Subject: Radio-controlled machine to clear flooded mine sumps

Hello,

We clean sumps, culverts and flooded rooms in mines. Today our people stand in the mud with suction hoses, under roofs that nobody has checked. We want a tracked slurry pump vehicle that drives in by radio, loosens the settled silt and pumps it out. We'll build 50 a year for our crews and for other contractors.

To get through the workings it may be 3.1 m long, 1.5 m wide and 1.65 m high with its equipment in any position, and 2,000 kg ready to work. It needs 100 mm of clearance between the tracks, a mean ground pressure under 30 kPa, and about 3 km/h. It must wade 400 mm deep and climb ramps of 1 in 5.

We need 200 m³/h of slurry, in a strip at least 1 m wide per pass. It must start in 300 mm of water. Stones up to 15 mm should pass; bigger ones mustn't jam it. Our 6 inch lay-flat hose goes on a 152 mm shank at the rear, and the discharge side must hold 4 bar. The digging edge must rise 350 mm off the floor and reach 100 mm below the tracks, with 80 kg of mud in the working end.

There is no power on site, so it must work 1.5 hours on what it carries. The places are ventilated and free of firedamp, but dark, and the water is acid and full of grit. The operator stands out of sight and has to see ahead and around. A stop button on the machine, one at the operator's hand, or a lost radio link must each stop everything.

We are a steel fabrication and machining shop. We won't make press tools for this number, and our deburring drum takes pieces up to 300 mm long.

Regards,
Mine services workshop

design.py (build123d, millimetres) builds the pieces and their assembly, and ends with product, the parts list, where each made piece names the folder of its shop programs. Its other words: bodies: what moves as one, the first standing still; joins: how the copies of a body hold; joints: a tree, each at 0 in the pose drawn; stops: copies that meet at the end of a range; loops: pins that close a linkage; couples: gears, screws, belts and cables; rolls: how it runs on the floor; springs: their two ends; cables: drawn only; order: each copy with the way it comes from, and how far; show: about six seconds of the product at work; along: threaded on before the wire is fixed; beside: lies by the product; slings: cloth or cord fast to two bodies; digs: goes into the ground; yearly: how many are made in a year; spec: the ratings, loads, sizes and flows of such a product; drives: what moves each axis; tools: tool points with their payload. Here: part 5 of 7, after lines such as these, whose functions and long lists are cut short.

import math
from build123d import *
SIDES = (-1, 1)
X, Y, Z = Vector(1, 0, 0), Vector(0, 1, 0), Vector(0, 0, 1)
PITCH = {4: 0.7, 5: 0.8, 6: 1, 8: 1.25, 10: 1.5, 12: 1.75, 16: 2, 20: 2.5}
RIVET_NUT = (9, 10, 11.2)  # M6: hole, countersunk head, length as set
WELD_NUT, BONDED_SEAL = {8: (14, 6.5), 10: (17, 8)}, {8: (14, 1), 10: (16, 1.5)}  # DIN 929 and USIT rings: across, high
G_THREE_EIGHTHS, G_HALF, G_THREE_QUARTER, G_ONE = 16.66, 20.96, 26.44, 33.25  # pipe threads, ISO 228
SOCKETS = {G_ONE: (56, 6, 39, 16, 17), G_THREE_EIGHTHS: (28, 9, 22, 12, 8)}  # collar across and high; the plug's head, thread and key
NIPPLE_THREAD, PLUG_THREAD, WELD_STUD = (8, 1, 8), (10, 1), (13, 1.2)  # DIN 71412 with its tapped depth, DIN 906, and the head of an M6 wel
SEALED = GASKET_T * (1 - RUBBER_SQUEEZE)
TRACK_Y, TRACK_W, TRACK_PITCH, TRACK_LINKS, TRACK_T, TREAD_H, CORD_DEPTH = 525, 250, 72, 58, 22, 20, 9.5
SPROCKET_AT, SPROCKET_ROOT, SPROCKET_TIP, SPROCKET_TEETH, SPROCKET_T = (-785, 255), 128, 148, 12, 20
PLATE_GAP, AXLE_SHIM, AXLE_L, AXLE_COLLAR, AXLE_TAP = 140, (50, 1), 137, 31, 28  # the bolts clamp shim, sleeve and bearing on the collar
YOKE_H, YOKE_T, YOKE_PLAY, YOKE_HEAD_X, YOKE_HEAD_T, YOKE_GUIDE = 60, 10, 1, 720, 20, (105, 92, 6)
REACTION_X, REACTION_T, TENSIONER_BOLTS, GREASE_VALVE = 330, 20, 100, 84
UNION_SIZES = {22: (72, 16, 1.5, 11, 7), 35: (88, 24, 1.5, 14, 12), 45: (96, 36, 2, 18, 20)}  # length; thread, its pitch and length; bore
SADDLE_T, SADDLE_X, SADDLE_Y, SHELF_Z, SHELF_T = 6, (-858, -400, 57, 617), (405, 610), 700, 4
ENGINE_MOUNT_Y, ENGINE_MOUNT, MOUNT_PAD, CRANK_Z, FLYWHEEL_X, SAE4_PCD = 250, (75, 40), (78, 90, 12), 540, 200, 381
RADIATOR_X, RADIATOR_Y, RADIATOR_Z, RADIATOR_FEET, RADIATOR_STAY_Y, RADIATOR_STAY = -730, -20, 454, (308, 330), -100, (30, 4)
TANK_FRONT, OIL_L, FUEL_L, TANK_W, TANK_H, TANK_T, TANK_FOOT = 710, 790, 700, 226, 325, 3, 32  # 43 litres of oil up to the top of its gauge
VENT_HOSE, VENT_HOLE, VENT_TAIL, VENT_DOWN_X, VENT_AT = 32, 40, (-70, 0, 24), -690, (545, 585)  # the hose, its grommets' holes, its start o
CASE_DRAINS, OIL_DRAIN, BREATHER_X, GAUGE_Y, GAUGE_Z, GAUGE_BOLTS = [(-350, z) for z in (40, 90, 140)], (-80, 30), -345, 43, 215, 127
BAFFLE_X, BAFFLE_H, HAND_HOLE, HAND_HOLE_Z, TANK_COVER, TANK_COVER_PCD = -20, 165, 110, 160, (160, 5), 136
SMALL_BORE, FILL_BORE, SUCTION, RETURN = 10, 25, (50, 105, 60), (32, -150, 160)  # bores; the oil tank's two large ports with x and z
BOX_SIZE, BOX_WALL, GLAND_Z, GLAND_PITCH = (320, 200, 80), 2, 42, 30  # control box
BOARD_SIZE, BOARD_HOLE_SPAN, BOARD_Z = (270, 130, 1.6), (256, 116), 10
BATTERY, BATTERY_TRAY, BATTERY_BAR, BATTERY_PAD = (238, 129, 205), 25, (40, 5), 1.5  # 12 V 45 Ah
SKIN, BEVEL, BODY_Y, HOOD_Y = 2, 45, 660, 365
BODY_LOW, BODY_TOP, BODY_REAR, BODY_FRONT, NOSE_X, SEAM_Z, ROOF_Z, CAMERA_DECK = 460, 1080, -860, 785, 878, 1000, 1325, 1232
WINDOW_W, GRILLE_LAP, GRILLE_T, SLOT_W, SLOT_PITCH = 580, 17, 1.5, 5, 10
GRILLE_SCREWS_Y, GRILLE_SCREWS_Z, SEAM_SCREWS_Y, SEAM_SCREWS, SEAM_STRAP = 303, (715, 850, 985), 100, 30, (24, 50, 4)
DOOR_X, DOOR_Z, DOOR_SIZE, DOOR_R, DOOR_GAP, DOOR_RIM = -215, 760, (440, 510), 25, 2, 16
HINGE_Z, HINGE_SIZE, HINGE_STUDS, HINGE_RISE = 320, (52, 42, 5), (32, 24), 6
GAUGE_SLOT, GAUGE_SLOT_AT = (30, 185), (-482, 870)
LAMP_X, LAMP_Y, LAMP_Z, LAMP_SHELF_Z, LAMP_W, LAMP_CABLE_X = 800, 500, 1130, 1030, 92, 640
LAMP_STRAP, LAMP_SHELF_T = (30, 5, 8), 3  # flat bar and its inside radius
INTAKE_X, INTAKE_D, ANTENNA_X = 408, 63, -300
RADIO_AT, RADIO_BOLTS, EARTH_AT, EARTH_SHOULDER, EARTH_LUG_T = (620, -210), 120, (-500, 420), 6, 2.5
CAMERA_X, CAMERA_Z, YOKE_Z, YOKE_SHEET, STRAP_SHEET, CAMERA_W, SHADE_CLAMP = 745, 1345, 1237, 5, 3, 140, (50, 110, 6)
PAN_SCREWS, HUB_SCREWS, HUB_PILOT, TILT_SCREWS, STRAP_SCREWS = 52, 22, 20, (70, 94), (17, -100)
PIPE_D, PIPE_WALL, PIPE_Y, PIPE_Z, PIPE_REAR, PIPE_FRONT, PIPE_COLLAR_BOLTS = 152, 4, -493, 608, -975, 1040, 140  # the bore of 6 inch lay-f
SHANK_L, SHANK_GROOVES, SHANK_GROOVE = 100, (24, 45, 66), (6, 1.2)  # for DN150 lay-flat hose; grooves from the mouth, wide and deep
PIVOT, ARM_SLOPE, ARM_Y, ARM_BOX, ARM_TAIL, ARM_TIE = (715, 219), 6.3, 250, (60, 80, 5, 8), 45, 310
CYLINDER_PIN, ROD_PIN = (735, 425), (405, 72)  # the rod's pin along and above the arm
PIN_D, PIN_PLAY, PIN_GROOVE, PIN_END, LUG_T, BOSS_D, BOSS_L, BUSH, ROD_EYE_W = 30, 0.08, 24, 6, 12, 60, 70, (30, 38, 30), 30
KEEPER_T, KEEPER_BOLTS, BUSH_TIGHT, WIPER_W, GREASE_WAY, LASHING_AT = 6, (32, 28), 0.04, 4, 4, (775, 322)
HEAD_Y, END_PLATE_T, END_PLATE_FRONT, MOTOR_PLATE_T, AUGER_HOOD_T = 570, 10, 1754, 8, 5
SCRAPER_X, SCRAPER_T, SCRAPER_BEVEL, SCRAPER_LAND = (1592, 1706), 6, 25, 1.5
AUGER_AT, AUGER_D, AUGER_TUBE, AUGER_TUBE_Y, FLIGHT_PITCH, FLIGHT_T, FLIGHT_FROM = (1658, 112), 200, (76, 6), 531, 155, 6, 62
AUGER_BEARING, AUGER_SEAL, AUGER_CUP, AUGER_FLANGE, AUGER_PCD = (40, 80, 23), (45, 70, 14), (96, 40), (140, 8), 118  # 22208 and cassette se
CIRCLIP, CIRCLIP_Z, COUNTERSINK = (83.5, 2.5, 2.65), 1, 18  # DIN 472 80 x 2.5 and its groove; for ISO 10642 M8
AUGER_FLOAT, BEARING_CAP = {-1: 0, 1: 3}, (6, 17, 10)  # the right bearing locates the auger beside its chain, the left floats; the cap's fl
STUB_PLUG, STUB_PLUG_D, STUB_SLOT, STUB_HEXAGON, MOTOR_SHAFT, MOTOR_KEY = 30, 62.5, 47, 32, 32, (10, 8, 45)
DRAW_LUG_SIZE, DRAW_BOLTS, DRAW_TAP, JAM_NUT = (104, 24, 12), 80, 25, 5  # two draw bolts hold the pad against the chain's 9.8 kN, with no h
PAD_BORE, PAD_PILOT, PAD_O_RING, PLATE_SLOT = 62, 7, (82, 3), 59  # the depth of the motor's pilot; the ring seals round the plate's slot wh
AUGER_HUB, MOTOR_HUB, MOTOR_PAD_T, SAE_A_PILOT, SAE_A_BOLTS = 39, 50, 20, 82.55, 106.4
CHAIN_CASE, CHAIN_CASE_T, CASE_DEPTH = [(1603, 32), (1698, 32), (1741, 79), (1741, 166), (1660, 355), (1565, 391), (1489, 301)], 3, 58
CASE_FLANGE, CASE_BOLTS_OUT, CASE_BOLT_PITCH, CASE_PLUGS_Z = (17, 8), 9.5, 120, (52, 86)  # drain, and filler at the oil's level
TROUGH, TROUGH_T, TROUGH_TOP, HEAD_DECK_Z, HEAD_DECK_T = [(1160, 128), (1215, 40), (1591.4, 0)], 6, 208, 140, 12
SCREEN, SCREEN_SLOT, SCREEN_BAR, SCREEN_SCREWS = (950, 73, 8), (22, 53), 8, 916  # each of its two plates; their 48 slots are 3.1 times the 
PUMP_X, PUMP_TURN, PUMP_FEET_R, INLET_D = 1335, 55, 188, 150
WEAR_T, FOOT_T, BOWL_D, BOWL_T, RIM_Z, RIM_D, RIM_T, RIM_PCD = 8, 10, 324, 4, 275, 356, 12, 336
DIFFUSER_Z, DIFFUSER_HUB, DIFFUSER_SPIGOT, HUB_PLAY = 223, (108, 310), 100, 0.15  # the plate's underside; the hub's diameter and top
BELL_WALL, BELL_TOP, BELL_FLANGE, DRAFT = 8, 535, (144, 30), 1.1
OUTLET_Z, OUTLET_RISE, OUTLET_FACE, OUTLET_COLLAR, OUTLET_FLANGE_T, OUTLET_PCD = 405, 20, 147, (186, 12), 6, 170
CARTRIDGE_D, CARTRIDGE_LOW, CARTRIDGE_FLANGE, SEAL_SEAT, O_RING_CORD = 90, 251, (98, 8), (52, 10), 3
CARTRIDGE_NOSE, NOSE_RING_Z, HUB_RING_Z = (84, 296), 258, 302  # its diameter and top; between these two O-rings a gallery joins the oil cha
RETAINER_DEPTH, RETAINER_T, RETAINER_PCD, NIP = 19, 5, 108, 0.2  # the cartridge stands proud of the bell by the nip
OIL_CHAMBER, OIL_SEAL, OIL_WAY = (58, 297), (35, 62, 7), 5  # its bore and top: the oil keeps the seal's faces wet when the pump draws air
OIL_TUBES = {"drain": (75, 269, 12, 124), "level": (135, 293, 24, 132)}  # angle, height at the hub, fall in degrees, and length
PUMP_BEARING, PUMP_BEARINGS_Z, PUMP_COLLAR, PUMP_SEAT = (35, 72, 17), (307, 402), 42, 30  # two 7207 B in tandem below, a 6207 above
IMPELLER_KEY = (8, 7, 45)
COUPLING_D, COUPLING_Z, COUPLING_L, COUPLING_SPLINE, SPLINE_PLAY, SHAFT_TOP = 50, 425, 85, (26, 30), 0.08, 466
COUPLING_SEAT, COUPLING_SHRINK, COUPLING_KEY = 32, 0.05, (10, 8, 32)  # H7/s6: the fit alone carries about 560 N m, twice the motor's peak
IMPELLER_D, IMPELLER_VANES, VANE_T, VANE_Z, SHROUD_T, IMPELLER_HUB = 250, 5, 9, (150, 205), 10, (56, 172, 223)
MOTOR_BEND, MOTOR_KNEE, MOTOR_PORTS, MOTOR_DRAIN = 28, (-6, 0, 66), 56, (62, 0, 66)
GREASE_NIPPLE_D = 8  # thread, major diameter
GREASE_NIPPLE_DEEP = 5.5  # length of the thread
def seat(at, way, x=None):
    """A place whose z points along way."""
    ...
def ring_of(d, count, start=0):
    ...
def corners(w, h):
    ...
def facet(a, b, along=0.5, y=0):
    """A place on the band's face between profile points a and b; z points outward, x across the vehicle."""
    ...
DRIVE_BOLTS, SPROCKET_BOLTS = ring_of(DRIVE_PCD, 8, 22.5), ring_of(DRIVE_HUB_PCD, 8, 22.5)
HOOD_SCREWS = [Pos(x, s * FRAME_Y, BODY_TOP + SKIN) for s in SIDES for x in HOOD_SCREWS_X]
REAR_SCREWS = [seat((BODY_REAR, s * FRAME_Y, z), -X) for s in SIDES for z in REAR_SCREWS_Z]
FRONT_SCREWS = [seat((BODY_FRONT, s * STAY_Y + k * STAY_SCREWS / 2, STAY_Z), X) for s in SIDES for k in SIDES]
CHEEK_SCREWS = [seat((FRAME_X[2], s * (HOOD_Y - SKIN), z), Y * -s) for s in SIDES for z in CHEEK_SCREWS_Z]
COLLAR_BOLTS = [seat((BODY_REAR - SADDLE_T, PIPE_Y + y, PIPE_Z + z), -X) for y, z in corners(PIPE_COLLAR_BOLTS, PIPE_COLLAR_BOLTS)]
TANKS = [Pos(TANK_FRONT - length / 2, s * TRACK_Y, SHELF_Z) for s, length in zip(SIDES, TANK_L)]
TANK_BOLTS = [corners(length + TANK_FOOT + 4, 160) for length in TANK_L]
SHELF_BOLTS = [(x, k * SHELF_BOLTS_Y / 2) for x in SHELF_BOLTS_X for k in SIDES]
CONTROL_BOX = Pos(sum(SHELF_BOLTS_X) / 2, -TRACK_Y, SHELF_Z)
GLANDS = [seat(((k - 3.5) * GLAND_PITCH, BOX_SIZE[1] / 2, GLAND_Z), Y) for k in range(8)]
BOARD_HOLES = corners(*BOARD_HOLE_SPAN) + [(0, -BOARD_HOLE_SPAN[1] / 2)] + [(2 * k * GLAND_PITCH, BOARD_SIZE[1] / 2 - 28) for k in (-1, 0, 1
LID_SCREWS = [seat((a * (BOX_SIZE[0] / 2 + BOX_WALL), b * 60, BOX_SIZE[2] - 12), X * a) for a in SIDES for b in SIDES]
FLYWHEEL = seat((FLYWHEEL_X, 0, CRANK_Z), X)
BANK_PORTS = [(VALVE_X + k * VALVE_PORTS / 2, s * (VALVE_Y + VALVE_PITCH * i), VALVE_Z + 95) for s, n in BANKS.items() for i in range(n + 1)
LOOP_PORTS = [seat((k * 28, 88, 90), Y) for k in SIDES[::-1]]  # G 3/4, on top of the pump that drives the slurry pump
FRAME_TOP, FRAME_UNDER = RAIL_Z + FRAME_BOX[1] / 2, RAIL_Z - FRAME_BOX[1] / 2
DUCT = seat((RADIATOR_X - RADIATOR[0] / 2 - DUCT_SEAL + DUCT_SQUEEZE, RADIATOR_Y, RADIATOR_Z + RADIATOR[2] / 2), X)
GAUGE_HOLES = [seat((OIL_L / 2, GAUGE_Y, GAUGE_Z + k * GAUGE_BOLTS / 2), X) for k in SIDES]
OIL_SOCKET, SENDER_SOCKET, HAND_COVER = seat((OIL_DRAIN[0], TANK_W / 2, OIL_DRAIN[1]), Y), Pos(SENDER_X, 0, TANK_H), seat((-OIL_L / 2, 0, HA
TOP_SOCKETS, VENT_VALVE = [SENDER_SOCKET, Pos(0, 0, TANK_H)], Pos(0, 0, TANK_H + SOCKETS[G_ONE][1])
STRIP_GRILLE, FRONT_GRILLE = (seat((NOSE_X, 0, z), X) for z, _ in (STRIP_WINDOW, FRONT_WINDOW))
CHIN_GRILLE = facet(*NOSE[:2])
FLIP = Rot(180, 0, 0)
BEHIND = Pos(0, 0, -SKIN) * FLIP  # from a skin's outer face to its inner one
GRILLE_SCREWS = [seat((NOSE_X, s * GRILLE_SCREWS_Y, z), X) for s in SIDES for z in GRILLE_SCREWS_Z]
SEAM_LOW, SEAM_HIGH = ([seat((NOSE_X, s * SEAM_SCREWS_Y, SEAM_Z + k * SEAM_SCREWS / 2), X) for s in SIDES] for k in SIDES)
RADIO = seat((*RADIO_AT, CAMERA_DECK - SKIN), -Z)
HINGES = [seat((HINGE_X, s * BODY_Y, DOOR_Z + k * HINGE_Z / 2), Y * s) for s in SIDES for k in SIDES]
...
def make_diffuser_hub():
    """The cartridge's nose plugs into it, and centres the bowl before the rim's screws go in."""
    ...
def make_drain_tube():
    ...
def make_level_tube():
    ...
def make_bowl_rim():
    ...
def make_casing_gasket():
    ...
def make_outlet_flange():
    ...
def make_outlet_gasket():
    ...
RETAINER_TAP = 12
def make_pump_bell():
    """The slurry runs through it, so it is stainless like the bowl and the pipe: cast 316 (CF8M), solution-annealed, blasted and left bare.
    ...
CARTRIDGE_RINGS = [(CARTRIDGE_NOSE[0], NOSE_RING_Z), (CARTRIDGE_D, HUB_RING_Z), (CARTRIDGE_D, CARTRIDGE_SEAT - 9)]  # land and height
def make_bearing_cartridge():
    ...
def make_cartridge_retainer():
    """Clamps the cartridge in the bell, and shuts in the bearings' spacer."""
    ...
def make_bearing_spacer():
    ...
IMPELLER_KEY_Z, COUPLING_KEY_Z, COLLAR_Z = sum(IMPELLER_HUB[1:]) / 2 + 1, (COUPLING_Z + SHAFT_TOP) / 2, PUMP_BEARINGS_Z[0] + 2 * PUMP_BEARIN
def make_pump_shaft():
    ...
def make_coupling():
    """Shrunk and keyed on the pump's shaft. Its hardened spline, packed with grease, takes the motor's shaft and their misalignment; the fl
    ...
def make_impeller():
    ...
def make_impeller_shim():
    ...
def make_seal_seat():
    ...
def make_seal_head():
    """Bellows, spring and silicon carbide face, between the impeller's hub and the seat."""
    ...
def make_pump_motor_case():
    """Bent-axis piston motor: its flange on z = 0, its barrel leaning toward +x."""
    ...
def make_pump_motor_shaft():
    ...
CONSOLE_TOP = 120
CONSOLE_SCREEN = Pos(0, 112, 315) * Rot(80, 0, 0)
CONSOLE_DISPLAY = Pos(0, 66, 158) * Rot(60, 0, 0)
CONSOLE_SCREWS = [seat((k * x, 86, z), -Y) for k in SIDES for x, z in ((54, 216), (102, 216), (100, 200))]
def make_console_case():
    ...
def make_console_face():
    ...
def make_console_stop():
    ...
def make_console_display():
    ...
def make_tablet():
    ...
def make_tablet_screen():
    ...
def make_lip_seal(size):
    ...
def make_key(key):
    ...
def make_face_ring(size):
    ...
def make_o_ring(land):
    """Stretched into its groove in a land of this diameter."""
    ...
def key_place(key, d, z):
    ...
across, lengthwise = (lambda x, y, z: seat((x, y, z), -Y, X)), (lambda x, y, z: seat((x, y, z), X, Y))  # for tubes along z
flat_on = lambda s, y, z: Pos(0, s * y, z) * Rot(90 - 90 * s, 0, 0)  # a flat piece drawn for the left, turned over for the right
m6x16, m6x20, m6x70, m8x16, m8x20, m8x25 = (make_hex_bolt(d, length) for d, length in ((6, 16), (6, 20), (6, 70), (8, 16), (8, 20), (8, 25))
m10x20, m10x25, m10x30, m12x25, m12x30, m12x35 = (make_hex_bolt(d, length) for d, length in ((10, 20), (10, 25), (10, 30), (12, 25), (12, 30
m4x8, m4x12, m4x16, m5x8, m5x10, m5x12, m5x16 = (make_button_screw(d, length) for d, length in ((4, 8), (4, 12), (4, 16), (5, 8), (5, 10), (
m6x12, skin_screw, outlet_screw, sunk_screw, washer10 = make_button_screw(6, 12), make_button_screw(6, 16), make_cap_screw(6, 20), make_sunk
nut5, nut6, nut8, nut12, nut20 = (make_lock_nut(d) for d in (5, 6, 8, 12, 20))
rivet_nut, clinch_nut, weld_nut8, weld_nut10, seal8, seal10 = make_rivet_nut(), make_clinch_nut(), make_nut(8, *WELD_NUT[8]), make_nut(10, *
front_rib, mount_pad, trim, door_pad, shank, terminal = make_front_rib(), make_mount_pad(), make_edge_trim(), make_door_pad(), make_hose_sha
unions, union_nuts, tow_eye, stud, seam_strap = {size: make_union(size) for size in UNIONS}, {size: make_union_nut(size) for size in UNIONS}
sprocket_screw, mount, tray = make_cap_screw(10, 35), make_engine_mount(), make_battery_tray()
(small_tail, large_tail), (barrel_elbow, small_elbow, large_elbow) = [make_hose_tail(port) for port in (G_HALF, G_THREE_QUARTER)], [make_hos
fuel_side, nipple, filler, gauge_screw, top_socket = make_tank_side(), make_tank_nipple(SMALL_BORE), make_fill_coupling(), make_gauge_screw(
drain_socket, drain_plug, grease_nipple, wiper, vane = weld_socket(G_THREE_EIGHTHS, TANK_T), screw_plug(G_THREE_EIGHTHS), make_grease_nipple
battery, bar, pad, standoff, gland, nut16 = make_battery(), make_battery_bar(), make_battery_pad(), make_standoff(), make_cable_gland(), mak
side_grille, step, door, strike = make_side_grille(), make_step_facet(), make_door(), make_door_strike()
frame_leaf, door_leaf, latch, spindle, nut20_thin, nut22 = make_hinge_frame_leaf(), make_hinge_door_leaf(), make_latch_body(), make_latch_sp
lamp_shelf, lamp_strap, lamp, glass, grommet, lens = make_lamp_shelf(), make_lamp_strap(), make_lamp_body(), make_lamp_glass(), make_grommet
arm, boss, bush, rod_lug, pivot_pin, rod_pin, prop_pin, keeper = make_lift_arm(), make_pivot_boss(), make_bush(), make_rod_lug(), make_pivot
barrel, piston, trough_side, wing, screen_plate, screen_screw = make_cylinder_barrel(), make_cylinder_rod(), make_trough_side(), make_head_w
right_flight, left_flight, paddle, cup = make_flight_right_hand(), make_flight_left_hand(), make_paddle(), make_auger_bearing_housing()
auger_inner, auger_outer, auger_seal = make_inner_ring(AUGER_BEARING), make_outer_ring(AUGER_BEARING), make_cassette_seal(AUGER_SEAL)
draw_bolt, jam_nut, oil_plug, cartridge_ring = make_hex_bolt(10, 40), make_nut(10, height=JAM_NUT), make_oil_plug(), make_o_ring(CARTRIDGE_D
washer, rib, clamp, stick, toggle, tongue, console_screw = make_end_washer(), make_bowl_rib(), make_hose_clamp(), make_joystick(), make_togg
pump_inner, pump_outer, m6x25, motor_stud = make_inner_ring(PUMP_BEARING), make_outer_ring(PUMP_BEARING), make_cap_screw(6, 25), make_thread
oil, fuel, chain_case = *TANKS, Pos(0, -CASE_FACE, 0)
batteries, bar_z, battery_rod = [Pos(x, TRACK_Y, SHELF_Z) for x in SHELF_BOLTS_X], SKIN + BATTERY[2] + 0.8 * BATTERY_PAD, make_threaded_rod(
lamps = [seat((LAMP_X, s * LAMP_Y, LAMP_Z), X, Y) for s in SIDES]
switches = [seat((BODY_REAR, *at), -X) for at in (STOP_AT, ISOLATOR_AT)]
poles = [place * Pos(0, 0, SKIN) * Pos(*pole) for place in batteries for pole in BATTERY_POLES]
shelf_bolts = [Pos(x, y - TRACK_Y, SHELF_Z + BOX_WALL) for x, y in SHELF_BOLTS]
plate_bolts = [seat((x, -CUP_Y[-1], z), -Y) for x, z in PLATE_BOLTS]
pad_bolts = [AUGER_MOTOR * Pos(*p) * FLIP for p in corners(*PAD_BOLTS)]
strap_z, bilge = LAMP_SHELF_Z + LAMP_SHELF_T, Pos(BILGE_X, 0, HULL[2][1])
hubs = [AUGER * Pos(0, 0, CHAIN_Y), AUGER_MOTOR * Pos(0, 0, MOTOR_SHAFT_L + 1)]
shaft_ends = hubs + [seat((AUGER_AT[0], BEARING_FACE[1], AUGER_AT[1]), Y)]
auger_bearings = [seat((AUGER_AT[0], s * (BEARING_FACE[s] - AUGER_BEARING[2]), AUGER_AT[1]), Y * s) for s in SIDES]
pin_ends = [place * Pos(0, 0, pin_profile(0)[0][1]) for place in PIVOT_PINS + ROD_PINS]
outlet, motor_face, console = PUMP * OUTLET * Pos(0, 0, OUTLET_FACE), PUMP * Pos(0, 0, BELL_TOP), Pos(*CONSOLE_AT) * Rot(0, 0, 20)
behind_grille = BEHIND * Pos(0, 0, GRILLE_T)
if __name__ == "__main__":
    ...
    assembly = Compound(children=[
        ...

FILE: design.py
        oil * HAND_COVER * Pos(0, 0, SEALED) * make_tank_cover(),  # Tank cover-1
        *[oil * HAND_COVER * Pos(*p, SEALED + TANK_COVER[1]) * nut6 for p in ring_of(TANK_COVER_PCD, 6)] + [RADIO * Pos(0, k * RADIO_BOLTS / 2, 4) * nut6 for k in SIDES],  # Stud nut
        *[fuel * place * FLIP * top_socket for place in TOP_SOCKETS],  # Sender socket
        fuel * VENT_VALVE * make_vent_valve(),  # Vent valve-1
        fuel * SENDER_SOCKET * Pos(0, 0, SOCKETS[G_ONE][1]) * make_fuel_sender(),  # Fuel sender-1
        *[oil * place * Pos(0, 0, -TANK_T) * FLIP * weld_nut10 for place in GAUGE_HOLES],  # Gauge nut
        oil * seat((OIL_L / 2, GAUGE_Y, GAUGE_Z), X, Z) * make_level_gauge(),  # Level gauge-1
        *[oil * place * Pos(0, 0, 15) * gauge_screw for place in GAUGE_HOLES],  # Gauge screw
        *[tank * Pos(*p, TANK_T) * m8x16 for tank, spots in zip(TANKS, TANK_BOLTS) for p in spots],  # Tank bolt
        *[place * tray for place in batteries],  # Battery tray
        *[place * Pos(0, 0, SKIN) * battery for place in batteries],  # Battery
        *[pole * terminal for pole in poles[:3]],  # Battery terminal
        poles[3] * make_fuse_block(),  # Fuse block-1
        *[place * Pos(0, 0, bar_z) * pad for place in batteries],  # Battery pad
        *[place * Pos(0, 0, bar_z) * bar for place in batteries],  # Battery bar
        *[Pos(x, TRACK_Y + y, SHELF_Z + bar_z + 20) * battery_rod for x, y in SHELF_BOLTS],  # Battery rod
        *[Pos(x, TRACK_Y + y, SHELF_Z + bar_z + BATTERY_BAR[1]) * nut8 for x, y in SHELF_BOLTS],  # Battery nut
        *[place * seal8 for place in shelf_bolts],  # Box seal
        *[place * Pos(0, 0, BONDED_SEAL[8][1]) * m8x16 for place in shelf_bolts],  # Shelf bolt
        CONTROL_BOX * make_control_box(),  # Control box-1
        *[CONTROL_BOX * Pos(*p, 0) * standoff for p in BOARD_HOLES],  # Standoff
        *[CONTROL_BOX * place * Pos(0, 0, -BOX_WALL) * BEHIND * clinch_nut for place in LID_SCREWS],  # Clinch nut
        CONTROL_BOX * Pos(0, 0, BOARD_Z) * make_control_board(),  # Control board-1
        *[CONTROL_BOX * Pos(*p, BOARD_Z + BOARD_SIZE[2]) * m4x8 for p in BOARD_HOLES],  # Board screw
        *[CONTROL_BOX * place * gland for place in GLANDS[:-1]],  # Cable gland
        CONTROL_BOX * GLANDS[-1] * make_hood_socket(),  # Hood socket-1
        CONTROL_BOX * GLANDS[-1] * Pos(0, 0, 13) * make_hood_plug(),  # Hood plug-1
        *[CONTROL_BOX * place * BEHIND * nut16 for place in GLANDS],  # Gland nut
        CONTROL_BOX * Pos(0, 0, BOX_SIZE[2] + BOX_WALL) * make_lid_gasket(),  # Lid gasket-1
        CONTROL_BOX * make_control_lid(),  # Control lid-1
        *[CONTROL_BOX * place * Pos(0, 0, 0.3) * m4x8 for place in LID_SCREWS],  # Lid screw

        make_nose_front(),  # Nose front-1
        make_nose_cheek_right(),  # Nose cheek right-1
        make_nose_cheek_left(),  # Nose cheek left-1
        *[place * skin_screw for place in CHEEK_SCREWS],  # Cheek screw
        make_rear_panel(),  # Rear panel-1
        DUCT * make_air_duct(),  # Air duct-1
        DUCT * make_duct_seal(),  # Duct seal-1
        make_housing_band_right(),  # Housing band right-1
        make_housing_panel_right(),  # Housing panel right-1
        make_housing_band_left(),  # Housing band left-1
        make_housing_panel_left(),  # Housing panel left-1
        *[place * skin_screw for place in REAR_SCREWS + FRONT_SCREWS],  # Housing screw
        seat((BODY_FRONT - SKIN, *GAUGE_SLOT_AT), -X) * make_gauge_pane(),  # Gauge pane-1
        make_hood_roof(),  # Hood roof-1
        make_hood_side_right(),  # Hood side right-1
        make_hood_side_left(),  # Hood side left-1
        *[step_bevel(s) * step for s in SIDES],  # Step facet
        *[place * skin_screw for place in HOOD_SCREWS],  # Hood screw
        STRIP_GRILLE * BEHIND * make_strip_grille(),  # Strip grille-1
        FRONT_GRILLE * BEHIND * make_front_grille(),  # Front grille-1
        CHIN_GRILLE * BEHIND * make_chin_grille(),  # Chin grille-1
        *[place * m5x12 for place in GRILLE_SCREWS],  # Grille screw
        *[place * behind_grille * nut5 for place in GRILLE_SCREWS],  # Grille nut
        *[seat((NOSE_X, s * SEAM_SCREWS_Y, SEAM_Z), X) * behind_grille * seam_strap for s in SIDES],  # Seam strap
        *[place * m5x10 for place in SEAM_LOW + SEAM_HIGH],  # Seam screw
        *[Pos(0, s * (HOOD_Y - SKIN - GRILLE_T / 2), 0) * side_grille for s in SIDES],  # Side grille
        *[place * door for place in DOORS],  # Door
        *[place * Pos(-DOOR_SIZE[0] / 2 - DOOR_GAP, 0, 0) * strike for place in DOORS],  # Door strike
        *[place * Pos(-DOOR_SIZE[0] / 2 - DOOR_GAP, 0, STRIKE_Z) * door_pad for place in DOORS],  # Door pad
        *[place * frame_leaf for place in HINGES],  # Hinge frame leaf
        *[place * door_leaf for place in HINGES],  # Hinge door leaf
        *[place * Pos(*p) * BEHIND * nut5 for place in HINGES for p in corners(*HINGE_STUDS)],  # Hinge nut
        *[place * latch for place in LATCHES],  # Latch body
        *[place * spindle for place in LATCHES],  # Latch spindle
        *[place * Pos(0, 0, TONGUE_Z) * tongue for place in LATCHES],  # Latch tongue
        *[place * seat((0, 0, TONGUE_Z - TONGUE_T), -Z) * m6x12 for place in LATCHES],  # Tongue screw
        *[place * BEHIND * nut20_thin for place in LATCHES + [DRAIN]],  # Panel nut
        *[Pos(0, s * LAMP_Y, 0) * lamp_shelf for s in SIDES],  # Lamp shelf
        *[place * Pos(0, 0, LAMP_SHELF_T) * m6x16 for place in LAMP_BOLTS],  # Lamp shelf bolt
        *[place * BEHIND * nut6 for place in LAMP_BOLTS],  # Lamp shelf nut
        *[Pos(LAMP_X, s * LAMP_Y, strap_z) * lamp_strap for s in SIDES],  # Lamp strap
        *[Pos(LAMP_X, s * LAMP_Y, strap_z + LAMP_STRAP[1]) * m8x20 for s in SIDES] + [place * seat((k * (LAMP_W / 2 + LAMP_STRAP[1]), 0, 0), X * k) * m8x20 for place in lamps for k in SIDES],  # Lamp bolt
        *[seat((LAMP_X, s * LAMP_Y, LAMP_SHELF_Z), -Z) * nut8 for s in SIDES],  # Lamp nut
        *[place * lamp for place in lamps],  # Lamp body
        *[place * glass for place in lamps],  # Lamp glass
        *[Pos(LAMP_CABLE_X, s * LAMP_Y, BODY_TOP) * grommet for s in SIDES],  # Grommet
        seat((BODY_REAR, *VENT_AT), -X) * make_grommet(VENT_HOSE + 1, VENT_HOLE, SKIN),  # Vent grommet-1
        Pos(VENT_DOWN_X, VENT_AT[0], SHELF_Z) * make_grommet(VENT_HOSE + 1, VENT_HOLE, SHELF_T),  # Shelf grommet-1
        switches[0] * make_stop_button(),  # Stop button-1
        switches[1] * make_isolator(),  # Isolator-1
        *[place * BEHIND * nut22 for place in switches],  # Switch nut
        Pos(ANTENNA_X, 0, ROOF_Z) * make_antenna(),  # Antenna-1
        Pos(ANTENNA_X, 0, ROOF_Z) * BEHIND * nut16,  # Antenna nut-1
        DRAIN * make_drain_valve(),  # Drain valve-1
        DRAIN * make_drain_lever(),  # Drain lever-1

        Pos(CAMERA_X, 0, CAMERA_DECK - SKIN) * make_pan_drive_case(),  # Pan drive case-1
        Pos(CAMERA_X, 0, CAMERA_DECK - SKIN) * make_pan_drive_hub(),  # Pan drive hub-1
        *[Pos(CAMERA_X + x, y, CAMERA_DECK) * m5x10 for x, y in corners(PAN_SCREWS, PAN_SCREWS)],  # Pan screw
        Pos(CAMERA_X, 0, YOKE_Z) * make_camera_yoke(),  # Camera yoke-1
        *[Pos(CAMERA_X + x, y, YOKE_Z + YOKE_SHEET) * m4x12 for x, y in corners(HUB_SCREWS, HUB_SCREWS)],  # Yoke screw
        Pos(CAMERA_X, 0, YOKE_Z + YOKE_SHEET) * make_camera_strap(),  # Camera strap-1
        *[Pos(CAMERA_X + k * STRAP_SCREWS[0] / 2, STRAP_SCREWS[1], YOKE_Z + YOKE_SHEET + STRAP_SHEET) * m5x8 for k in SIDES],  # Strap screw
        CAMERA * make_tilt_drive_case(),  # Tilt drive case-1
        CAMERA * make_tilt_drive_shaft(),  # Tilt drive shaft-1
        *[seat((CAMERA_X + k * TILT_SCREWS[0] / 2, TILT_SCREWS[1], YOKE_Z), -Z) * m5x12 for k in SIDES],  # Tilt screw
        CAMERA * make_camera_body(),  # Camera body-1
        *[CAMERA * seat(at, X) * lens for at in CAMERA_LENSES],  # Camera lens
        CAMERA * Pos(0, 0, 42) * make_sunshade(),  # Sunshade-1
        *[CAMERA * Pos(*p, 42 + SKIN) * m4x8 for p in SHADE_SCREWS[2:]],  # Shade screw
        CAMERA * Pos(SHADE_SCREWS[0][0], 0, 42 + SKIN) * make_shade_clamp(),  # Shade clamp-1
        *[CAMERA * Pos(*p, 42 + SKIN + SHADE_CLAMP[2]) * m4x16 for p in SHADE_SCREWS[:2]],  # Shade clamp screw
        CAMERA * seat((0, -CAMERA_W / 2, 0), -Y) * make_shoulder_screw(),  # Camera pivot-1

        lengthwise(PIPE_REAR + SHANK_L, PIPE_Y, PIPE_Z) * make_through_pipe(),  # Through pipe-1
        lengthwise(BODY_REAR - SADDLE_T, PIPE_Y, PIPE_Z) * make_pipe_collar(),  # Pipe collar-1
        *[seat((x - k * SHANK_L, PIPE_Y, PIPE_Z), X * k) * shank for k, x in zip(SIDES, (PIPE_REAR, PIPE_FRONT))] + [outlet * Pos(0, 0, SEALED + OUTLET_FLANGE_T) * shank],  # Hose shank
        *[place * m6x16 for place in COLLAR_BOLTS],  # Collar bolt
        make_slurry_hose(),  # Slurry hose-1
        *[place * clamp for place in HOSE_CLAMPS],  # Hose clamp

        *[place * lengthwise(0, 0, 0) * arm for place in ARMS],  # Lift arm
        ARMS[0] * across(ARM_TIE, ARM_Y, 0) * make_arm_tie(),  # Arm tie-1
        *[place * across(0, 0, 0) * boss for place in ARMS],  # Pivot boss
        *[place * seat((0, k * (BOSS_L / 2 - WIPER_W), 0), Y * -k) * bush for place in ARMS for k in SIDES],  # Bush
        *[place * seat((0, k * BOSS_L / 2, 0), Y * -k) * wiper for place in ARMS for k in SIDES],  # Wiper
        *[place * Pos(ROD_PIN[0], k * (ROD_LUG_OUT - LUG_T / 2), ROD_PIN[1]) * rod_lug for place in ARMS for k in SIDES],  # Rod lug
        *[place * pivot_pin for place in PIVOT_PINS],  # Pivot pin
        *[place * rod_pin for place in ROD_PINS],  # Rod pin
        *[place * prop_pin for place in PROP_PINS],  # Prop pin
        *[place * grease_nipple for place in pin_ends + [CUPS[1] * Pos(0, 0, AUGER_FLANGE[1] + BEARING_CAP[1])]],  # Grease nipple
        *[place * keeper for place in PIVOT_PINS + ROD_PINS + PROP_PINS],  # Keeper
        *[place * Pos(*p, KEEPER_T) * m8x16 for place in PIVOT_PINS + ROD_PINS + PROP_PINS for p in KEEPER_HOLES],  # Keeper bolt
        *[place * barrel for place in CYLINDERS],  # Cylinder barrel
        *[place * Pos(CYLINDER_L, 0, 0) * piston for place in CYLINDERS],  # Cylinder rod
        *[place * barrel_elbow for place in BARREL_ELBOWS],  # Cylinder elbow

        make_auger_hood(),  # Auger hood-1
        Pos(SCRAPER_X[1], 0, 0) * make_scraper(),  # Scraper-1
        Pos(0, -HEAD_Y - END_PLATE_T / 2, 0) * make_end_plate_right(),  # End plate right-1
        Pos(0, HEAD_Y + END_PLATE_T / 2, 0) * make_end_plate_left(),  # End plate left-1
        make_trough(),  # Trough-1
        *[Pos(0, s * (TROUGH_Y - TROUGH_T / 2), 0) * trough_side for s in SIDES],  # Trough side
        Pos(PUMP_X, 0, HEAD_DECK_Z) * make_head_deck(),  # Head deck-1
        *[flat_on(s, 0, TROUGH_TOP - 4) * wing for s in SIDES],  # Head wing
        make_suction_wing_right(),  # Suction wing right-1
        make_suction_wing_left(),  # Suction wing left-1
        *[place * screen_plate for place in SCREEN_PLATES],  # Screen plate
        *[place * Pos(0, 0, -AUGER_HOOD_T) * FLIP * weld_nut8 for place in SCREEN_HOLES],  # Screen nut
        *[place * Pos(0, 0, SCREEN[2]) * screen_screw for place in SCREEN_HOLES],  # Screen screw
        AUGER * make_auger_tube(),  # Auger tube-1
        *[AUGER * Pos(0, 0, FLIGHT_FROM + k * FLIGHT_PITCH) * left_flight for k in range(3)],  # Flight left hand
        *[AUGER * FLIP * Pos(0, 0, FLIGHT_FROM + k * FLIGHT_PITCH) * right_flight for k in range(3)],  # Flight right hand
        *[AUGER * Rot(0, 0, 90 * k) * paddle for k in SIDES],  # Paddle
        AUGER * Pos(0, 0, AUGER_TUBE_Y) * make_drive_stub(),  # Drive stub-1
        AUGER * FLIP * Pos(0, 0, AUGER_TUBE_Y) * make_idle_stub(),  # Idle stub-1
        Pos(0, -HEAD_Y - END_PLATE_T, 0) * make_motor_plate(),  # Motor plate-1
        Pos(0, -HEAD_Y - END_PLATE_T / 2, 0) * make_slot_filler(),  # Slot filler-1
        *[place * seal10 for place in plate_bolts],  # Case seal
        *[place * Pos(0, 0, BONDED_SEAL[10][1]) * m10x20 for place in plate_bolts],  # Plate bolt
        AUGER_MOTOR * make_motor_pad(),  # Motor pad-1
        *[place * washer10 for place in pad_bolts],  # Pad washer
        *[place * Pos(0, 0, 2) * m10x30 for place in pad_bolts],  # Pad bolt
        AUGER_MOTOR * Pos(0, 0, MOTOR_PAD_T - 0.39 * PAD_O_RING[1]) * make_face_ring(PAD_O_RING),  # Pad O-ring-1
        DRAW_LUG * make_draw_lug(),  # Draw lug-1

        *[DRAW_LUG * Pos(k * DRAW_BOLTS / 2, 0, DRAW_LUG_SIZE[2]) * draw_bolt for k in SIDES],  # Draw bolt
        *[DRAW_LUG * Pos(k * DRAW_BOLTS / 2, 0, 0) * FLIP * jam_nut for k in SIDES],  # Draw nut
        *[place * cup for place in CUPS],  # Auger bearing housing
        *[place * Pos(0, 0, AUGER_SEAL[2] - AUGER_CUP[1]) * FLIP * auger_seal for place in CUPS],  # Auger seal
        *[place * auger_inner for place in auger_bearings],  # Auger bearing inner
        *[place * auger_outer for place in auger_bearings],  # Auger bearing outer
        CUPS[0] * Pos(0, 0, CIRCLIP_Z) * make_circlip(),  # Circlip-1
        CUPS[1] * Pos(0, 0, AUGER_FLANGE[1]) * make_bearing_cap(),  # Bearing cap-1
        *[CUPS[0] * Pos(*p, AUGER_FLANGE[1]) * sunk_screw for p in ring_of(AUGER_PCD, 4, 45)],  # Bearing screw
        *[CUPS[1] * Pos(*p, AUGER_FLANGE[1] + BEARING_CAP[0]) * m8x25 for p in ring_of(AUGER_PCD, 4, 45)],  # Bearing bolt
        AUGER_MOTOR * make_auger_motor_case(),  # Auger motor case-1
        AUGER_MOTOR * make_auger_motor_shaft(),  # Auger motor shaft-1
        *[AUGER_MOTOR * seat((k * SAE_A_BOLTS / 2, 0, -15), -Z) * m12x30 for k in SIDES],  # Auger motor bolt
        AUGER_MOTOR * key_place(MOTOR_KEY, MOTOR_SHAFT, MOTOR_KEY_Z) * make_key(MOTOR_KEY),  # Sprocket key-1
        hubs[0] * make_auger_sprocket(),  # Auger sprocket-1
        hubs[1] * make_motor_sprocket(),  # Motor sprocket-1
        *[place * washer for place in shaft_ends],  # End washer
        *[place * Pos(0, 0, END_WASHER[1]) * m8x20 for place in shaft_ends],  # End bolt
        hubs[0] * Pos(0, 0, -8) * make_roller_chain(),  # Roller chain-1
        Pos(0, -CUP_Y[-1], 0) * make_case_gasket(),  # Case gasket-1
        chain_case * make_chain_case(),  # Chain case-1
        Pos(0, -CUP_Y[-1] - SEALED, 0) * make_case_flange(),  # Case flange-1
        *[seat((x, -CUP_Y[-1] - SEALED - CASE_FLANGE[1], z), -Y) * m6x16 for x, z in CASE_BOLTS],  # Case bolt
        chain_case * facet(*CHAIN_CASE[4:6], y=26) * make_rating_plate(),  # Rating plate-1

        PUMP * Pos(0, 0, HEAD_DECK_Z) * make_wear_plate(),  # Wear plate-1
        PUMP * Pos(0, 0, HEAD_DECK_Z + WEAR_T) * make_foot_gasket(),  # Foot gasket-1
        PUMP * Pos(0, 0, HEAD_DECK_Z + WEAR_T) * make_bowl_liner(),  # Bowl liner-1
        PUMP * Pos(0, 0, BOWL_Z - FOOT_T) * make_bowl_foot(),  # Bowl foot-1
        PUMP * Pos(0, 0, BOWL_Z) * Rot(0, 0, SHELL_SEAM) * make_bowl_shell(),  # Bowl shell-1
        *[PUMP * Pos(0, 0, BOWL_Z) * Rot(0, 0, 60 * k) * rib for k in range(6)],  # Bowl rib
        *[PUMP * place * vane for place in guide_places()],  # Guide vane
        PUMP * Pos(0, 0, DIFFUSER_Z) * make_diffuser_plate(),  # Diffuser plate-1
        PUMP * make_diffuser_hub(),  # Diffuser hub-1
        PUMP * TUBE_PLACES["drain"] * make_drain_tube(),  # Drain tube-1
        PUMP * TUBE_PLACES["level"] * make_level_tube(),  # Level tube-1
        *[PUMP * place * Pos(0, 0, OIL_TUBES[name][3]) * oil_plug for name, place in TUBE_PLACES.items()],  # Oil plug
        PUMP * Pos(0, 0, BOWL_Z + BOWL_H) * make_bowl_rim(),  # Bowl rim-1
        *[PUMP * Pos(*p, BOWL_Z) * m10x30 for p in PUMP_FEET],  # Pump foot bolt
        PUMP * Pos(0, 0, BOWL_Z + BOWL_H + RIM_T) * make_casing_gasket(),  # Casing gasket-1
        PUMP * make_pump_bell(),  # Pump bell-1
        *[PUMP * Pos(*p, RIM_Z + RIM_T) * m6x25 for p in RIM_SCREWS],  # Rim screw
        outlet * make_outlet_gasket(),  # Outlet gasket-1
        outlet * Pos(0, 0, SEALED) * make_outlet_flange(),  # Outlet flange-1
        *[outlet * Pos(*p, SEALED + OUTLET_FLANGE_T) * outlet_screw for p in OUTLET_SCREWS],  # Outlet screw
        PUMP * make_bearing_cartridge(),  # Bearing cartridge-1
        *[PUMP * Pos(0, 0, z) * cartridge_ring for _, z in CARTRIDGE_RINGS[1:]],  # Cartridge O-ring
        PUMP * Pos(0, 0, NOSE_RING_Z) * make_o_ring(CARTRIDGE_NOSE[0]),  # Nose O-ring-1
        PUMP * Pos(0, 0, CARTRIDGE_TOP) * make_cartridge_retainer(),  # Cartridge retainer-1
        *[PUMP * Pos(*p, CARTRIDGE_TOP + RETAINER_T) * m5x16 for p in RETAINER_SCREWS],  # Retainer screw
        PUMP * Pos(0, 0, OIL_CHAMBER[1]) * make_lip_seal(OIL_SEAL),  # Oil seal-1
        PUMP * make_pump_shaft(),  # Pump shaft-1
        *[PUMP * Pos(0, 0, PUMP_BEARINGS_Z[0] + k * PUMP_BEARING[2]) * pump_inner for k in range(2)],  # Thrust bearing inner
        *[PUMP * Pos(0, 0, PUMP_BEARINGS_Z[0] + k * PUMP_BEARING[2]) * pump_outer for k in range(2)],  # Thrust bearing outer
        PUMP * Pos(0, 0, PUMP_BEARINGS_Z[1]) * pump_inner,  # Pump bearing inner-1
        PUMP * Pos(0, 0, PUMP_BEARINGS_Z[1]) * pump_outer,  # Pump bearing outer-1
        PUMP * Pos(0, 0, PUMP_BEARINGS_Z[1] + PUMP_BEARING[2]) * make_bearing_spacer(),  # Bearing spacer-1
        PUMP * Pos(0, 0, CARTRIDGE_LOW) * make_seal_seat(),  # Seal seat-1
        PUMP * Pos(0, 0, SHAFT_SHOULDER) * make_seal_head(),  # Seal head-1
        PUMP * Pos(0, 0, IMPELLER_HUB[2]) * make_impeller_shim(),  # Impeller shim-1
        PUMP * key_place(IMPELLER_KEY, PUMP_SEAT, IMPELLER_KEY_Z) * make_key(IMPELLER_KEY),  # Impeller key-1
        PUMP * make_impeller(),  # Impeller-1
        PUMP * seat((0, 0, IMPELLER_HUB[1]), -Z) * make_impeller_washer(),  # Impeller washer-1
        PUMP * seat((0, 0, IMPELLER_HUB[1] - END_WASHER[1]), -Z) * m12x30,  # Impeller bolt-1
        PUMP * key_place(COUPLING_KEY, COUPLING_SEAT, COUPLING_KEY_Z) * make_key(COUPLING_KEY),  # Coupling key-1
        PUMP * Pos(0, 0, COUPLING_Z) * make_coupling(),  # Coupling-1
        motor_face * make_pump_motor_case(),  # Pump motor case-1
        motor_face * make_pump_motor_shaft(),  # Pump motor shaft-1
        *[motor_face * Pos(*p, 36) * motor_stud for p in MOTOR_STUDS],  # Motor stud
        *[motor_face * Pos(*p, 20) * nut12 for p in MOTOR_STUDS],  # Motor nut
        *[place * large_elbow for place in PUMP_ELBOWS],  # Large hose elbow
        motor_face * seat(MOTOR_DRAIN, X) * make_hose_tail(G_THREE_EIGHTHS),  # Drain hose tail-1
        *[place * small_elbow for place in AUGER_ELBOWS],  # Hose elbow

        console * make_console_case(),  # Console case-1
        console * make_console_face(),  # Console face-1
        *[console * place * console_screw for place in CONSOLE_SCREWS],  # Console screw
        *[console * Pos(90 * k, 8, CONSOLE_TOP + 2) * stick for k in (-1, 0, 1)],  # Joystick
        *[console * Pos(s * x, -50, CONSOLE_TOP + 2) * toggle for s in SIDES for x in (45, 80, 113)],  # Toggle
        console * Pos(0, -48, CONSOLE_TOP + 2) * make_console_stop(),  # Console stop-1
        console * CONSOLE_DISPLAY * make_console_display(),  # Console display-1
        console * CONSOLE_SCREEN * make_tablet(),  # Tablet-1
        console * CONSOLE_SCREEN * make_tablet_screen(),  # Tablet screen-1
    ])


# ---- The product ----

def some(name, *numbers):
    return [f"{name}-{k}" for k in numbers]


def run(name, first, last):
    return some(name, *range(first, last + 1))


def one(*names):
    return [f"{name}-1" for name in names]


def listed(v):
    return [round(c, 3) for c in v]


def axis_of(place):
    return Plane(place).z_dir


def spot(place, x=0, y=0, z=0):
    return (place * Pos(x, y, z)).position


def thread(d, start, end, male=False, pitch=None):
    return {"male": male, "d": d, "pitch": pitch or PITCH[d], "from": listed(start), "to": listed(end)}


def taps(d, places, depth, pitch=None):
    return [thread(d, place.position, spot(place, z=-depth), pitch=pitch) for place in places]


def stem(d, length, pitch, start=0):
    return [thread(d, (0, 0, -start), (0, 0, -length), True, pitch)]


def made(material, finish, *names):
    return {name: {"folder": name.lower().replace(" ", "_"), "material": material, "finish": finish} for name in names}


def standard(size, *names):
    return {name: {"bought": size} for name in names}


def bought(title, material, finish, grams, **more):
    return {"bought": title, "material": material, "finish": finish, "grams": grams, **more}


def union_pieces(name, size, series, grams, nut_grams):
    length, d, pitch, threaded, _ = UNION_SIZES[size]
    ends = [thread(d, (0, 0, s * (length / 2 - threaded)), (0, 0, s * length / 2), True, pitch) for s in SIDES]
    return {name: bought(f"weld-in bulkhead union ISO 8434-1, {series}", S235, BLACK, grams, threads=ends),
            f"{name} nut": bought(f"swivel nut ISO 8434-1, {series}", "steel", ZINC, nut_grams, threads=[thread(d, (0, 0, 0), (0, 0, threaded - 2), pitch=pitch)])}


RED, BLACK, GREY, STEEL, ZINC, STAINLESS = "#c8323a paint", "#1c1d1c paint", "#6f6a68 paint", "bright steel", "zinc steel", "stainless steel"
S235, S355, DC01, C45, A2 = "mild steel S235", "structural steel S355", "steel DC01", "steel C45", "stainless steel 304"
G_PITCH, G_FINE, G_COARSE = 1.814, 1.337, 2.309  # of G 1/2 and 3/4, G 3/8, and G 1
TRAVEL_DRIVE = "hydraulic travel drive: piston motor 12 cm3, planetary gearbox 35:1, spring-applied brake, towing disconnect, 1200 N m"
ENGINE = ("diesel engine, 4 cylinders, turbocharged, 85 kW at 2200 rpm, with an electronic governor on SAE J1939, a 480 mm fan, 24 V starter, 24 V 40 A alternator, "
          "and lagged manifold, turbine and silencer")
CYLINDER = "hydraulic cylinder 50/30 x 125, 180 bar, eye ends for 30 mm pins with grooved bronze bushes and wipers"
AUGER_DRIVE = "hydraulic orbital motor 315 cm3, SAE A flange, shaft 32, 600 N m"
PUMP_DRIVE = "hydraulic bent-axis piston motor 63 cm3, ISO 3019-2 flange 125 B4, splined shaft DIN 5480 W30 x 2 x 14, 350 bar"
PAN_DRIVE, TILT_DRIVE = "sealed worm gear motor 24 V 12 W, hollow shaft, self-locking, CAN", "sealed worm gear motor 24 V 12 W, hollow side shaft with slip ring, self-locking, CAN"
LAMP, CAMERA_UNIT = "flameproof LED lamp 24 V 20 W", "mine camera with infrared lamp, Ethernet, 24 V 8 W, IP68"
CONSOLE = "radio remote control console with three joysticks, stop button, display and rugged tablet"
HINGE, LATCH, BALL_VALVE = "die-cast cabinet hinge 52 x 42 with four M5 studs", "quarter-turn cabinet lock, 22 square", "bulkhead ball valve G 1/2"

pieces = {
    **made(S235, BLACK, "Hull floor", "Hull side right", "Hull side left", "Cross tube", "Front stub", "Drive sleeve", "Reaction plate", "Cover post", "Rear post", "Middle post", "Front post",
           "Frame rail", "Rear tie", "Front tie", "Radiator bearer", "Radiator stay", "Mount pad", "Saddle", "Shelf", "Housing stay", "Valve bracket", "Tank shell", "Tank side", "Oil tank side", "Battery bar",
           "Oil tank shell", "Oil tank back", "Tank baffle", "Tank cover", "Case flange",
           "Auger hood", "Trough", "Trough side", "Head deck", "Head wing", "Suction wing right", "Suction wing left", "Motor plate", "Motor pad", "Draw lug", "Chain case",
           "Auger tube", "Paddle"),
    **made(S355, BLACK, "Inner track plate", "Outer track plate", "Hinge lug", "Front rib", "Yoke arm", "Yoke head", "Lift arm", "Arm tie", "Pivot boss", "Rod lug", "End plate right", "End plate left", "Scraper",
           "Tow eye", "Yoke guide", "Slot filler"),
    **made(S235, RED, "Track cover right", "Track cover left", "Lamp shelf"),
    **made(DC01, RED, "Nose front", "Nose cheek right", "Nose cheek left", "Rear panel", "Housing band right", "Housing band left", "Housing panel right", "Housing panel left",
           "Hood roof", "Hood side right", "Hood side left", "Step facet", "Door", "Door strike", "Air duct"),
    **made(DC01, BLACK, "Strip grille", "Front grille", "Chin grille", "Side grille", "Battery tray"),
    **made(DC01, GREY, "Control box", "Control lid"),
    **made(C45, BLACK, "Roller", "Drive stub", "Idle stub"),
    **made(C45, ZINC, "Wheel axle", "Idler axle", "Pivot pin", "Rod pin", "Prop pin", "Auger bearing housing", "Bearing cap"),
    **made(S235, ZINC, "Keeper", "Latch tongue", "Bearing spacer", "Seam strap", "Cartridge retainer"),
    **made(A2, STAINLESS, "Seal sleeve", "Tail pipe", "Pipe hanger", "Lamp strap", "Through pipe", "Pipe collar", "Hose shank", "Rating plate", "Bearing cartridge", "Impeller washer", "End washer", "Axle shim", "Outlet flange"),
    **made("stainless steel 420", STAINLESS, "Pump shaft", "Impeller"),
    **made(A2, "#77797a steel", "Bowl foot", "Bowl shell", "Bowl rib", "Bowl rim", "Camera yoke", "Camera strap", "Sunshade", "Guide vane", "Shade clamp", "Diffuser plate", "Diffuser hub", "Drain tube", "Level tube"),
    **made("ductile iron", BLACK, "Idler"),
    **made("spring steel", BLACK, "Recoil spring"),
    "Pump bell": {**made("stainless steel 316", STAINLESS, "Pump bell")["Pump bell"], "threads": taps(12, [Pos(*p, BELL_TOP) for p in MOTOR_STUDS], BELL_FLANGE[1])
                  + taps(5, [Pos(*p, BELL_TOP - RETAINER_DEPTH) for p in RETAINER_SCREWS], RETAINER_TAP) + taps(6, [OUTLET * Pos(*p, OUTLET_FACE) for p in OUTLET_SCREWS], OUTLET_COLLAR[1])},
    **made("wear steel 450 HB", BLACK, "Track sprocket", "Wear plate", "Bowl liner", "Screen plate"),
    **made("rubber NBR", "black rubber", "Casing gasket", "Case gasket", "Battery pad", "Tank gasket", "Foot gasket", "Outlet gasket"),
    **made("foam", "black foam", "Lid gasket", "Door pad"),
    **made("acrylic", "#141416 plastic", "Gauge pane"),
    **made("FR4", "green plastic", "Control board"),
    **standard("ISO4017 M6x16", "Tie bolt", "Stay bolt", "Hanger bolt", "Lamp shelf bolt", "Collar bolt", "Case bolt"), **standard("ISO4017 M6x20", "Radiator bolt", "Filter bolt"), **standard("ISO4017 M6x70", "Lock valve bolt"),
    **standard("ISO4017 M8x16", "Tank bolt", "Shelf bolt", "Keeper bolt"), **standard("ISO4017 M8x20", "Lamp bolt", "End bolt"), **standard("ISO4017 M8x25", "Valve bolt", "Bearing bolt"),
    **standard("ISO4017 M10x20", "Cover bolt", "Plate bolt"), **standard("ISO4017 M10x25", "Drive bolt"), **standard("ISO4017 M10x30", "Flywheel bolt", "Pump foot bolt", "Tensioner bolt", "Pad bolt"),
    **standard("ISO4017 M10x40", "Draw bolt"), **standard("ISO4035 M10", "Draw nut"), **standard("ISO4017 M12x25", "Engine bolt"), **standard("ISO4017 M12x30", "Auger motor bolt", "Impeller bolt"), **standard("ISO4017 M12x35", "Axle bolt"),
    **standard("ISO4762 M6x20", "Outlet screw"), **standard("ISO10642 M8x25", "Bearing screw"), **standard("ISO10642 M8x20", "Screen screw"), **standard("ISO7089 M10", "Pad washer"), **standard("ISO7380 M4x16", "Shade clamp screw"), **standard("ISO7380 M5x16", "Retainer screw"),
    **standard("ISO4762 M10x35", "Sprocket screw"), **standard("ISO4762 M6x25", "Rim screw"), **standard("ROD M12x60", "Motor stud"), **standard("ROD M8x240", "Battery rod"),
    **standard("ISO7380 M4x8", "Board screw", "Lid screw", "Shade screw"), **standard("ISO7380 M4x12", "Yoke screw"), **standard("ISO7380 M5x8", "Strap screw"), **standard("ISO7380 M5x10", "Pan screw", "Seam screw"),
    **standard("ISO7380 M5x12", "Tilt screw", "Grille screw"), **standard("ISO7380 M6x12", "Tongue screw"), **standard("ISO7380 M6x16", "Cheek screw", "Housing screw", "Hood screw"),
    **standard("ISO7040 M5", "Hinge nut", "Grille nut"), **standard("ISO7040 M6", "Lamp shelf nut", "Stud nut"), **standard("ISO7040 M8", "Lamp nut", "Battery nut", "Earth nut"),
    **standard("ISO7040 M12", "Motor nut"), **standard("ISO7040 M20", "Recoil nut"),
    **{name: bought(f"hexagon weld nut DIN 929 M{d}", S235, BLACK, grams, threads=[thread(d, (0, 0, 0), (0, 0, WELD_NUT[d][1]))])
       for name, d, grams in (("Shelf nut", 8, 6), ("Valve nut", 8, 6), ("Screen nut", 8, 6), ("Gauge nut", 10, 10))},
    "Rivet nut": bought("blind rivet nut M6, countersunk reduced head, sheet 0.5-3, steel", "steel", ZINC, 3.4, threads=[thread(6, (0, 0, -4.7), (0, 0, -RIVET_NUT[2]))]),
    "Standoff": bought("self-clinching standoff M4 x 10, blind, steel", "steel", ZINC, 2.4, threads=taps(4, [Pos(0, 0, BOARD_Z)], 7.5)),
    "Clinch nut": bought("self-clinching nut M4, blind, steel", "steel", ZINC, 1.8, threads=[thread(4, (0, 0, -1.4), (0, 0, 5.5))]),
    "Box seal": bought("bonded seal M8, 8.7 x 14 x 1, nitrile", "steel", ZINC, 0.6),
    "Case seal": bought("bonded seal M10, 10.7 x 16 x 1.5, nitrile", A2, STAINLESS, 1),
    **standard("BEARING 6205", "Wheel bearing inner", "Wheel bearing outer"), **standard("ORING 84x3", "Cartridge O-ring"), **standard("ORING 185x3", "Drive O-ring"),
    **standard("ORING 78x3", "Nose O-ring"), **standard("ORING 82x3", "Pad O-ring"),
    **{name: bought(f"panel lock nut M{d} x 1.5", "brass", "nickel", grams, threads=[thread(d, (0, 0, 0), (0, 0, 5), pitch=1.5)])
       for name, d, grams in (("Gland nut", 16, 8), ("Antenna nut", 16, 8), ("Panel nut", 20, 12), ("Switch nut", 22, 12))},
    "Wheel seal": bought("cassette seal 32 x 52 x 10, NBR, for mud", "rubber NBR", "black rubber", 45),
    "Auger seal": bought("cassette seal 45 x 70 x 14, NBR, for mud", "rubber NBR", "black rubber", 110),
    "Oil seal": bought("rotary shaft seal 35 x 62 x 7, FKM", "rubber FKM", "black rubber", 28),
    "Wiper": bought("pin wiper 30 x 38 x 4, steel case, NBR", "rubber NBR", "black rubber", 4),
    "Circlip": bought("internal circlip DIN 472 80 x 2.5", "spring steel", "blackened steel", 22, flexible=True),
    "Impeller shim": bought("shim ring DIN 988 30 x 42 x 1", A2, STAINLESS, 5),
    "Oil plug": bought("taper screw plug DIN 906 M10 x 1", A2, STAINLESS, 3.5, threads=stem(PLUG_THREAD[0], 8, PLUG_THREAD[1])),
    "Grease nipple": bought("grease nipple M8x1, DIN 71412 A, straight", "zinc steel", "zinc steel", 4.4, threads=stem(GREASE_NIPPLE_D, GREASE_NIPPLE_DEEP, NIPPLE_THREAD[1])),
    **{f"{name} {ring}": bought(title, "bearing steel 100Cr6", STEEL, grams * share) for ring, share in (("inner", 0.3), ("outer", 0.7)) for name, title, grams in (
        ("Auger bearing", "spherical roller bearing 22208, 40 x 80 x 23", 530), ("Thrust bearing", "angular contact ball bearing 7207 B-2RS, for pairing, 35 x 72 x 17", 290),
        ("Pump bearing", "ball bearing 6207-2RS, 35 x 72 x 17", 290), ("Idler bearing", "cylindrical roller bearing NJ 205, 25 x 52 x 15", 140))},
    "Seal seat": bought("stationary seat for a 35 mm mechanical seal, silicon carbide in an NBR cup", "ceramic", "dark grey", 35),
    "Seal head": bought("rotating head of a 35 mm mechanical seal, NBR bellows, silicon carbide face", "stainless steel 316", STAINLESS, 90),
    "Bush": bought("plain bush ISO 4379 30 x 38 x 30, cast bronze, with grease grooves", "phosphor bronze", "bronze", 110),
    "Sprocket key": bought("parallel key DIN 6885 A 10 x 8 x 45", C45, STEEL, 27),
    "Impeller key": bought("parallel key DIN 6885 A 8 x 7 x 45", "stainless steel 420", STEEL, 19),
    "Coupling key": bought("parallel key DIN 6885 A 10 x 8 x 32", C45, STEEL, 19),
    "Coupling": bought("splined motor coupling 50 x 85, DIN 5480 N30 x 2 x 14 to keyed bore 32 H7, case-hardened", "case-hardening steel 16MnCr5", "blackened steel", 830),
    "Auger sprocket": bought("sprocket 16B-1, 15 teeth, hexagon bore 32", C45, "steel", 1400),
    "Motor sprocket": bought("sprocket 16B-1, 15 teeth, bore 32, keyway 10, hardened", C45, "steel", 1800),
    "Roller chain": bought("roller chain 16B-1, simplex, 30 pitches, riveted endless", "steel", "grey steel", 2050),
    **{f"Flight {hand} hand": bought(f"auger flight 200 x 76 x 6, pitch 155, {hand} hand, one turn, ready formed", S235, BLACK, 1340) for hand in ("right", "left")},
    "Rubber track": bought("rubber track 250 x 72 x 58 with steel cords and forged cores", "rubber NR", "#232323 rubber", 63000),
    "Travel drive case": bought(TRAVEL_DRIVE, "cast iron", BLACK, 13000, threads=taps(10, [seat((*p, 0), -Z) for p in DRIVE_BOLTS], 19)),
    "Travel drive hub": bought(TRAVEL_DRIVE, "cast iron", BLACK, 9000, threads=taps(10, [Pos(*p, (PLATE_GAP - SPROCKET_T) / 2) for p in SPROCKET_BOLTS], 16)),
    "Grease tensioner": bought("track adjuster: grease cylinder with spring seat and M20 spindle", "steel", BLACK, 6400,
                               threads=[thread(20, (0, 0, YOKE_HEAD_X - REACTION_X + 18), (0, 0, YOKE_HEAD_X - REACTION_X + SPINDLE_END), True)] + taps(10, [Pos(k * TENSIONER_BOLTS / 2, 0, 0) * FLIP for k in SIDES], 12)),
    "Engine mount": bought("rubber buffer mount 75 x 40 M12, stud and tapped hole", "rubber NR and steel", "black rubber", 480, threads=stem(12, 20, 1.75) + taps(12, [Pos(0, 0, ENGINE_MOUNT[1])], 18)),
    "Diesel engine": bought(ENGINE, "cast iron", "#3c4650 paint", 290000, threads=taps(10, [FLYWHEEL * Pos(*p, 0) for p in ring_of(SAE4_PCD, 6, 0)], 22)),
    "Silencer": bought(ENGINE, A2, STAINLESS, 9000),
    "Exhaust bellows": bought("exhaust bellows 60 x 190 with a liner, a slit cuff with band clamp, and a weld cuff", A2, STAINLESS, 650),
    "Pipe lagging": bought("glass fibre exhaust sleeve 60 x 6, for 650 C, with stainless tie wire", "glass fibre", "#cfcabd plastic", 70),
    "Oil pumps": bought("closed-loop piston pump 63 cm3, SAE C, 300 bar, with 12 cm3 charge pump, loop flushing and 24 V 0.8 A control, "
                        "and load-sensing piston pump 28 cm3 with its cut-off at 210 bar, on an SAE 4 adapter with coupling",
                        "cast iron", BLACK, 66000, threads=taps(G_THREE_QUARTER, LOOP_PORTS, 14, G_PITCH)),
    "Radiator": bought("radiator and oil cooler pack, 70 kW of heat at 2.2 m3/s of air, with oil bypass and fan shroud", "aluminium", BLACK, 36000,
                       threads=taps(6, [Pos(0, RADIATOR_STAY_Y - RADIATOR_Y, FRAME_UNDER - RADIATOR_STAY[1] - RADIATOR_Z)], 16)),
    "Duct seal": bought("self-adhesive silicone foam strip 10 x 10, cut to the frame", "foam", "black foam", 30),
    "Air cleaner": bought("dry air cleaner 6 m3/min with stack", "steel", BLACK, 2600),
    "Rain cap": bought("air intake rain cap 63", "PP", "#202226 plastic", 140),
    "Return filter": bought("spin-on return filter 10 micron, 250 l/min, with bypass", "aluminium", "white paint", 3400),
    "Drive valve bank": bought("load-sensing proportional valve bank, 3 sections, 60 l/min, relief 230 bar, load signal of the lift limited to 180, coils 24 V 0.8 A", "cast iron", BLACK, 17000,
                               threads=taps(G_HALF, [Pos(*p) for p in BANK_PORTS[:8]], 14, G_PITCH)),
    "Work valve bank": bought("load-sensing proportional valve bank, 1 section, 40 l/min, relief 230 bar, load signal of the section limited to 140, coils 24 V 0.8 A", "cast iron", BLACK, 8500,
                              threads=taps(G_HALF, [Pos(*p) for p in BANK_PORTS[8:]], 14, G_PITCH)),
    "Lock valve": bought("double counterbalance valve G 3/8, 250 bar", "steel", ZINC, 4200),
    **{name: bought(f"crimped hose fitting G {size}, {form}", "steel", ZINC, grams, threads=stem(port, 12, G_PITCH)) for name, size, port, form, grams in (
        ("Hose tail", "1/2", G_HALF, "straight", 140), ("Large hose tail", "3/4", G_THREE_QUARTER, "straight", 260),
        ("Hose elbow", "1/2", G_HALF, "90 degrees", 220), ("Large hose elbow", "3/4", G_THREE_QUARTER, "90 degrees", 400))},
    **{name: bought(f"crimped hose fitting G 3/8, {form}", "steel", ZINC, grams, threads=stem(G_THREE_EIGHTHS, 12, G_FINE)) for name, form, grams in (("Cylinder elbow", "90 degrees", 130), ("Drain hose tail", "straight", 90))},
    **union_pieces("Small union", 22, "10 L", 160, 18), **union_pieces("Medium union", 35, "16 S", 470, 65), **union_pieces("Large union", 45, "25 S", 790, 200),
    **{name: bought(f"weld-on hose nipple DN{bore}", S235, BLACK, grams) for name, bore, grams in (("Tank nipple", SMALL_BORE, 25), ("Return nipple", RETURN[0], 120), ("Suction nipple", SUCTION[0], 190))},
    "Fill coupling": bought("weld-on elbow DN25 with a dry-break filling coupling and float shut-off", S235, BLACK, 800),
    "Breather": bought("weld-on tank breather with filter", S235, BLACK, 180),
    "Return diffuser": bought("weld-in return diffuser 64 x 170, 100 l/min", S235, "steel", 420),
    "Weld stud": bought("weld screw M6 x 16, projections on top of its head", S235, ZINC, 5, threads=[thread(6, (0, 0, 2), (0, 0, WELD_STUD[1] + 16), True)]),
    "Earth stud": bought("weld-on earth stud M8 with a masked face", S235, ZINC, 15, threads=[thread(8, (0, 0, EARTH_SHOULDER), (0, 0, 20), True)]),
    "Earth lug": bought("crimp cable lug 35 mm2, M8", "copper", "tin", 20),
    "Sender socket": bought("weld-in socket G 1 for 3 mm sheet", S235, BLACK, 90, threads=[thread(G_ONE, (0, 0, -SOCKETS[G_ONE][1]), (0, 0, TANK_T), pitch=G_COARSE)]),
    "Fuel sender": bought("fuel level sender, reed chain 10 to 180 ohm, 300 long, G 1 with a moulded seal", A2, STAINLESS, 380, threads=stem(G_ONE, 16, G_COARSE)),
    "Vent valve": bought("fuel tank vent valve G 1 with a moulded seal: float and roll-over shut-off, 0.1 bar overflow relief, DN25 tail", "aluminium", "aluminium", 260, threads=stem(G_ONE, 16, G_COARSE)),
    "Drain socket": bought("weld-in socket G 3/8", S235, BLACK, 35, threads=[thread(G_THREE_EIGHTHS, (0, 0, -SOCKETS[G_THREE_EIGHTHS][1]), (0, 0, TANK_T), pitch=G_FINE)]),
    "Drain plug": bought("screw plug G 3/8 with a moulded seal, hexagon socket 8", "steel", ZINC, 30, threads=stem(G_THREE_EIGHTHS, 12, G_FINE)),
    "Level gauge": bought("level gauge 127 with O-rings", "aluminium", "aluminium", 200),
    "Gauge screw": bought("hollow screw M10 x 30 with O-ring", "steel", ZINC, 24, threads=stem(10, 30, 1.5, 12)),
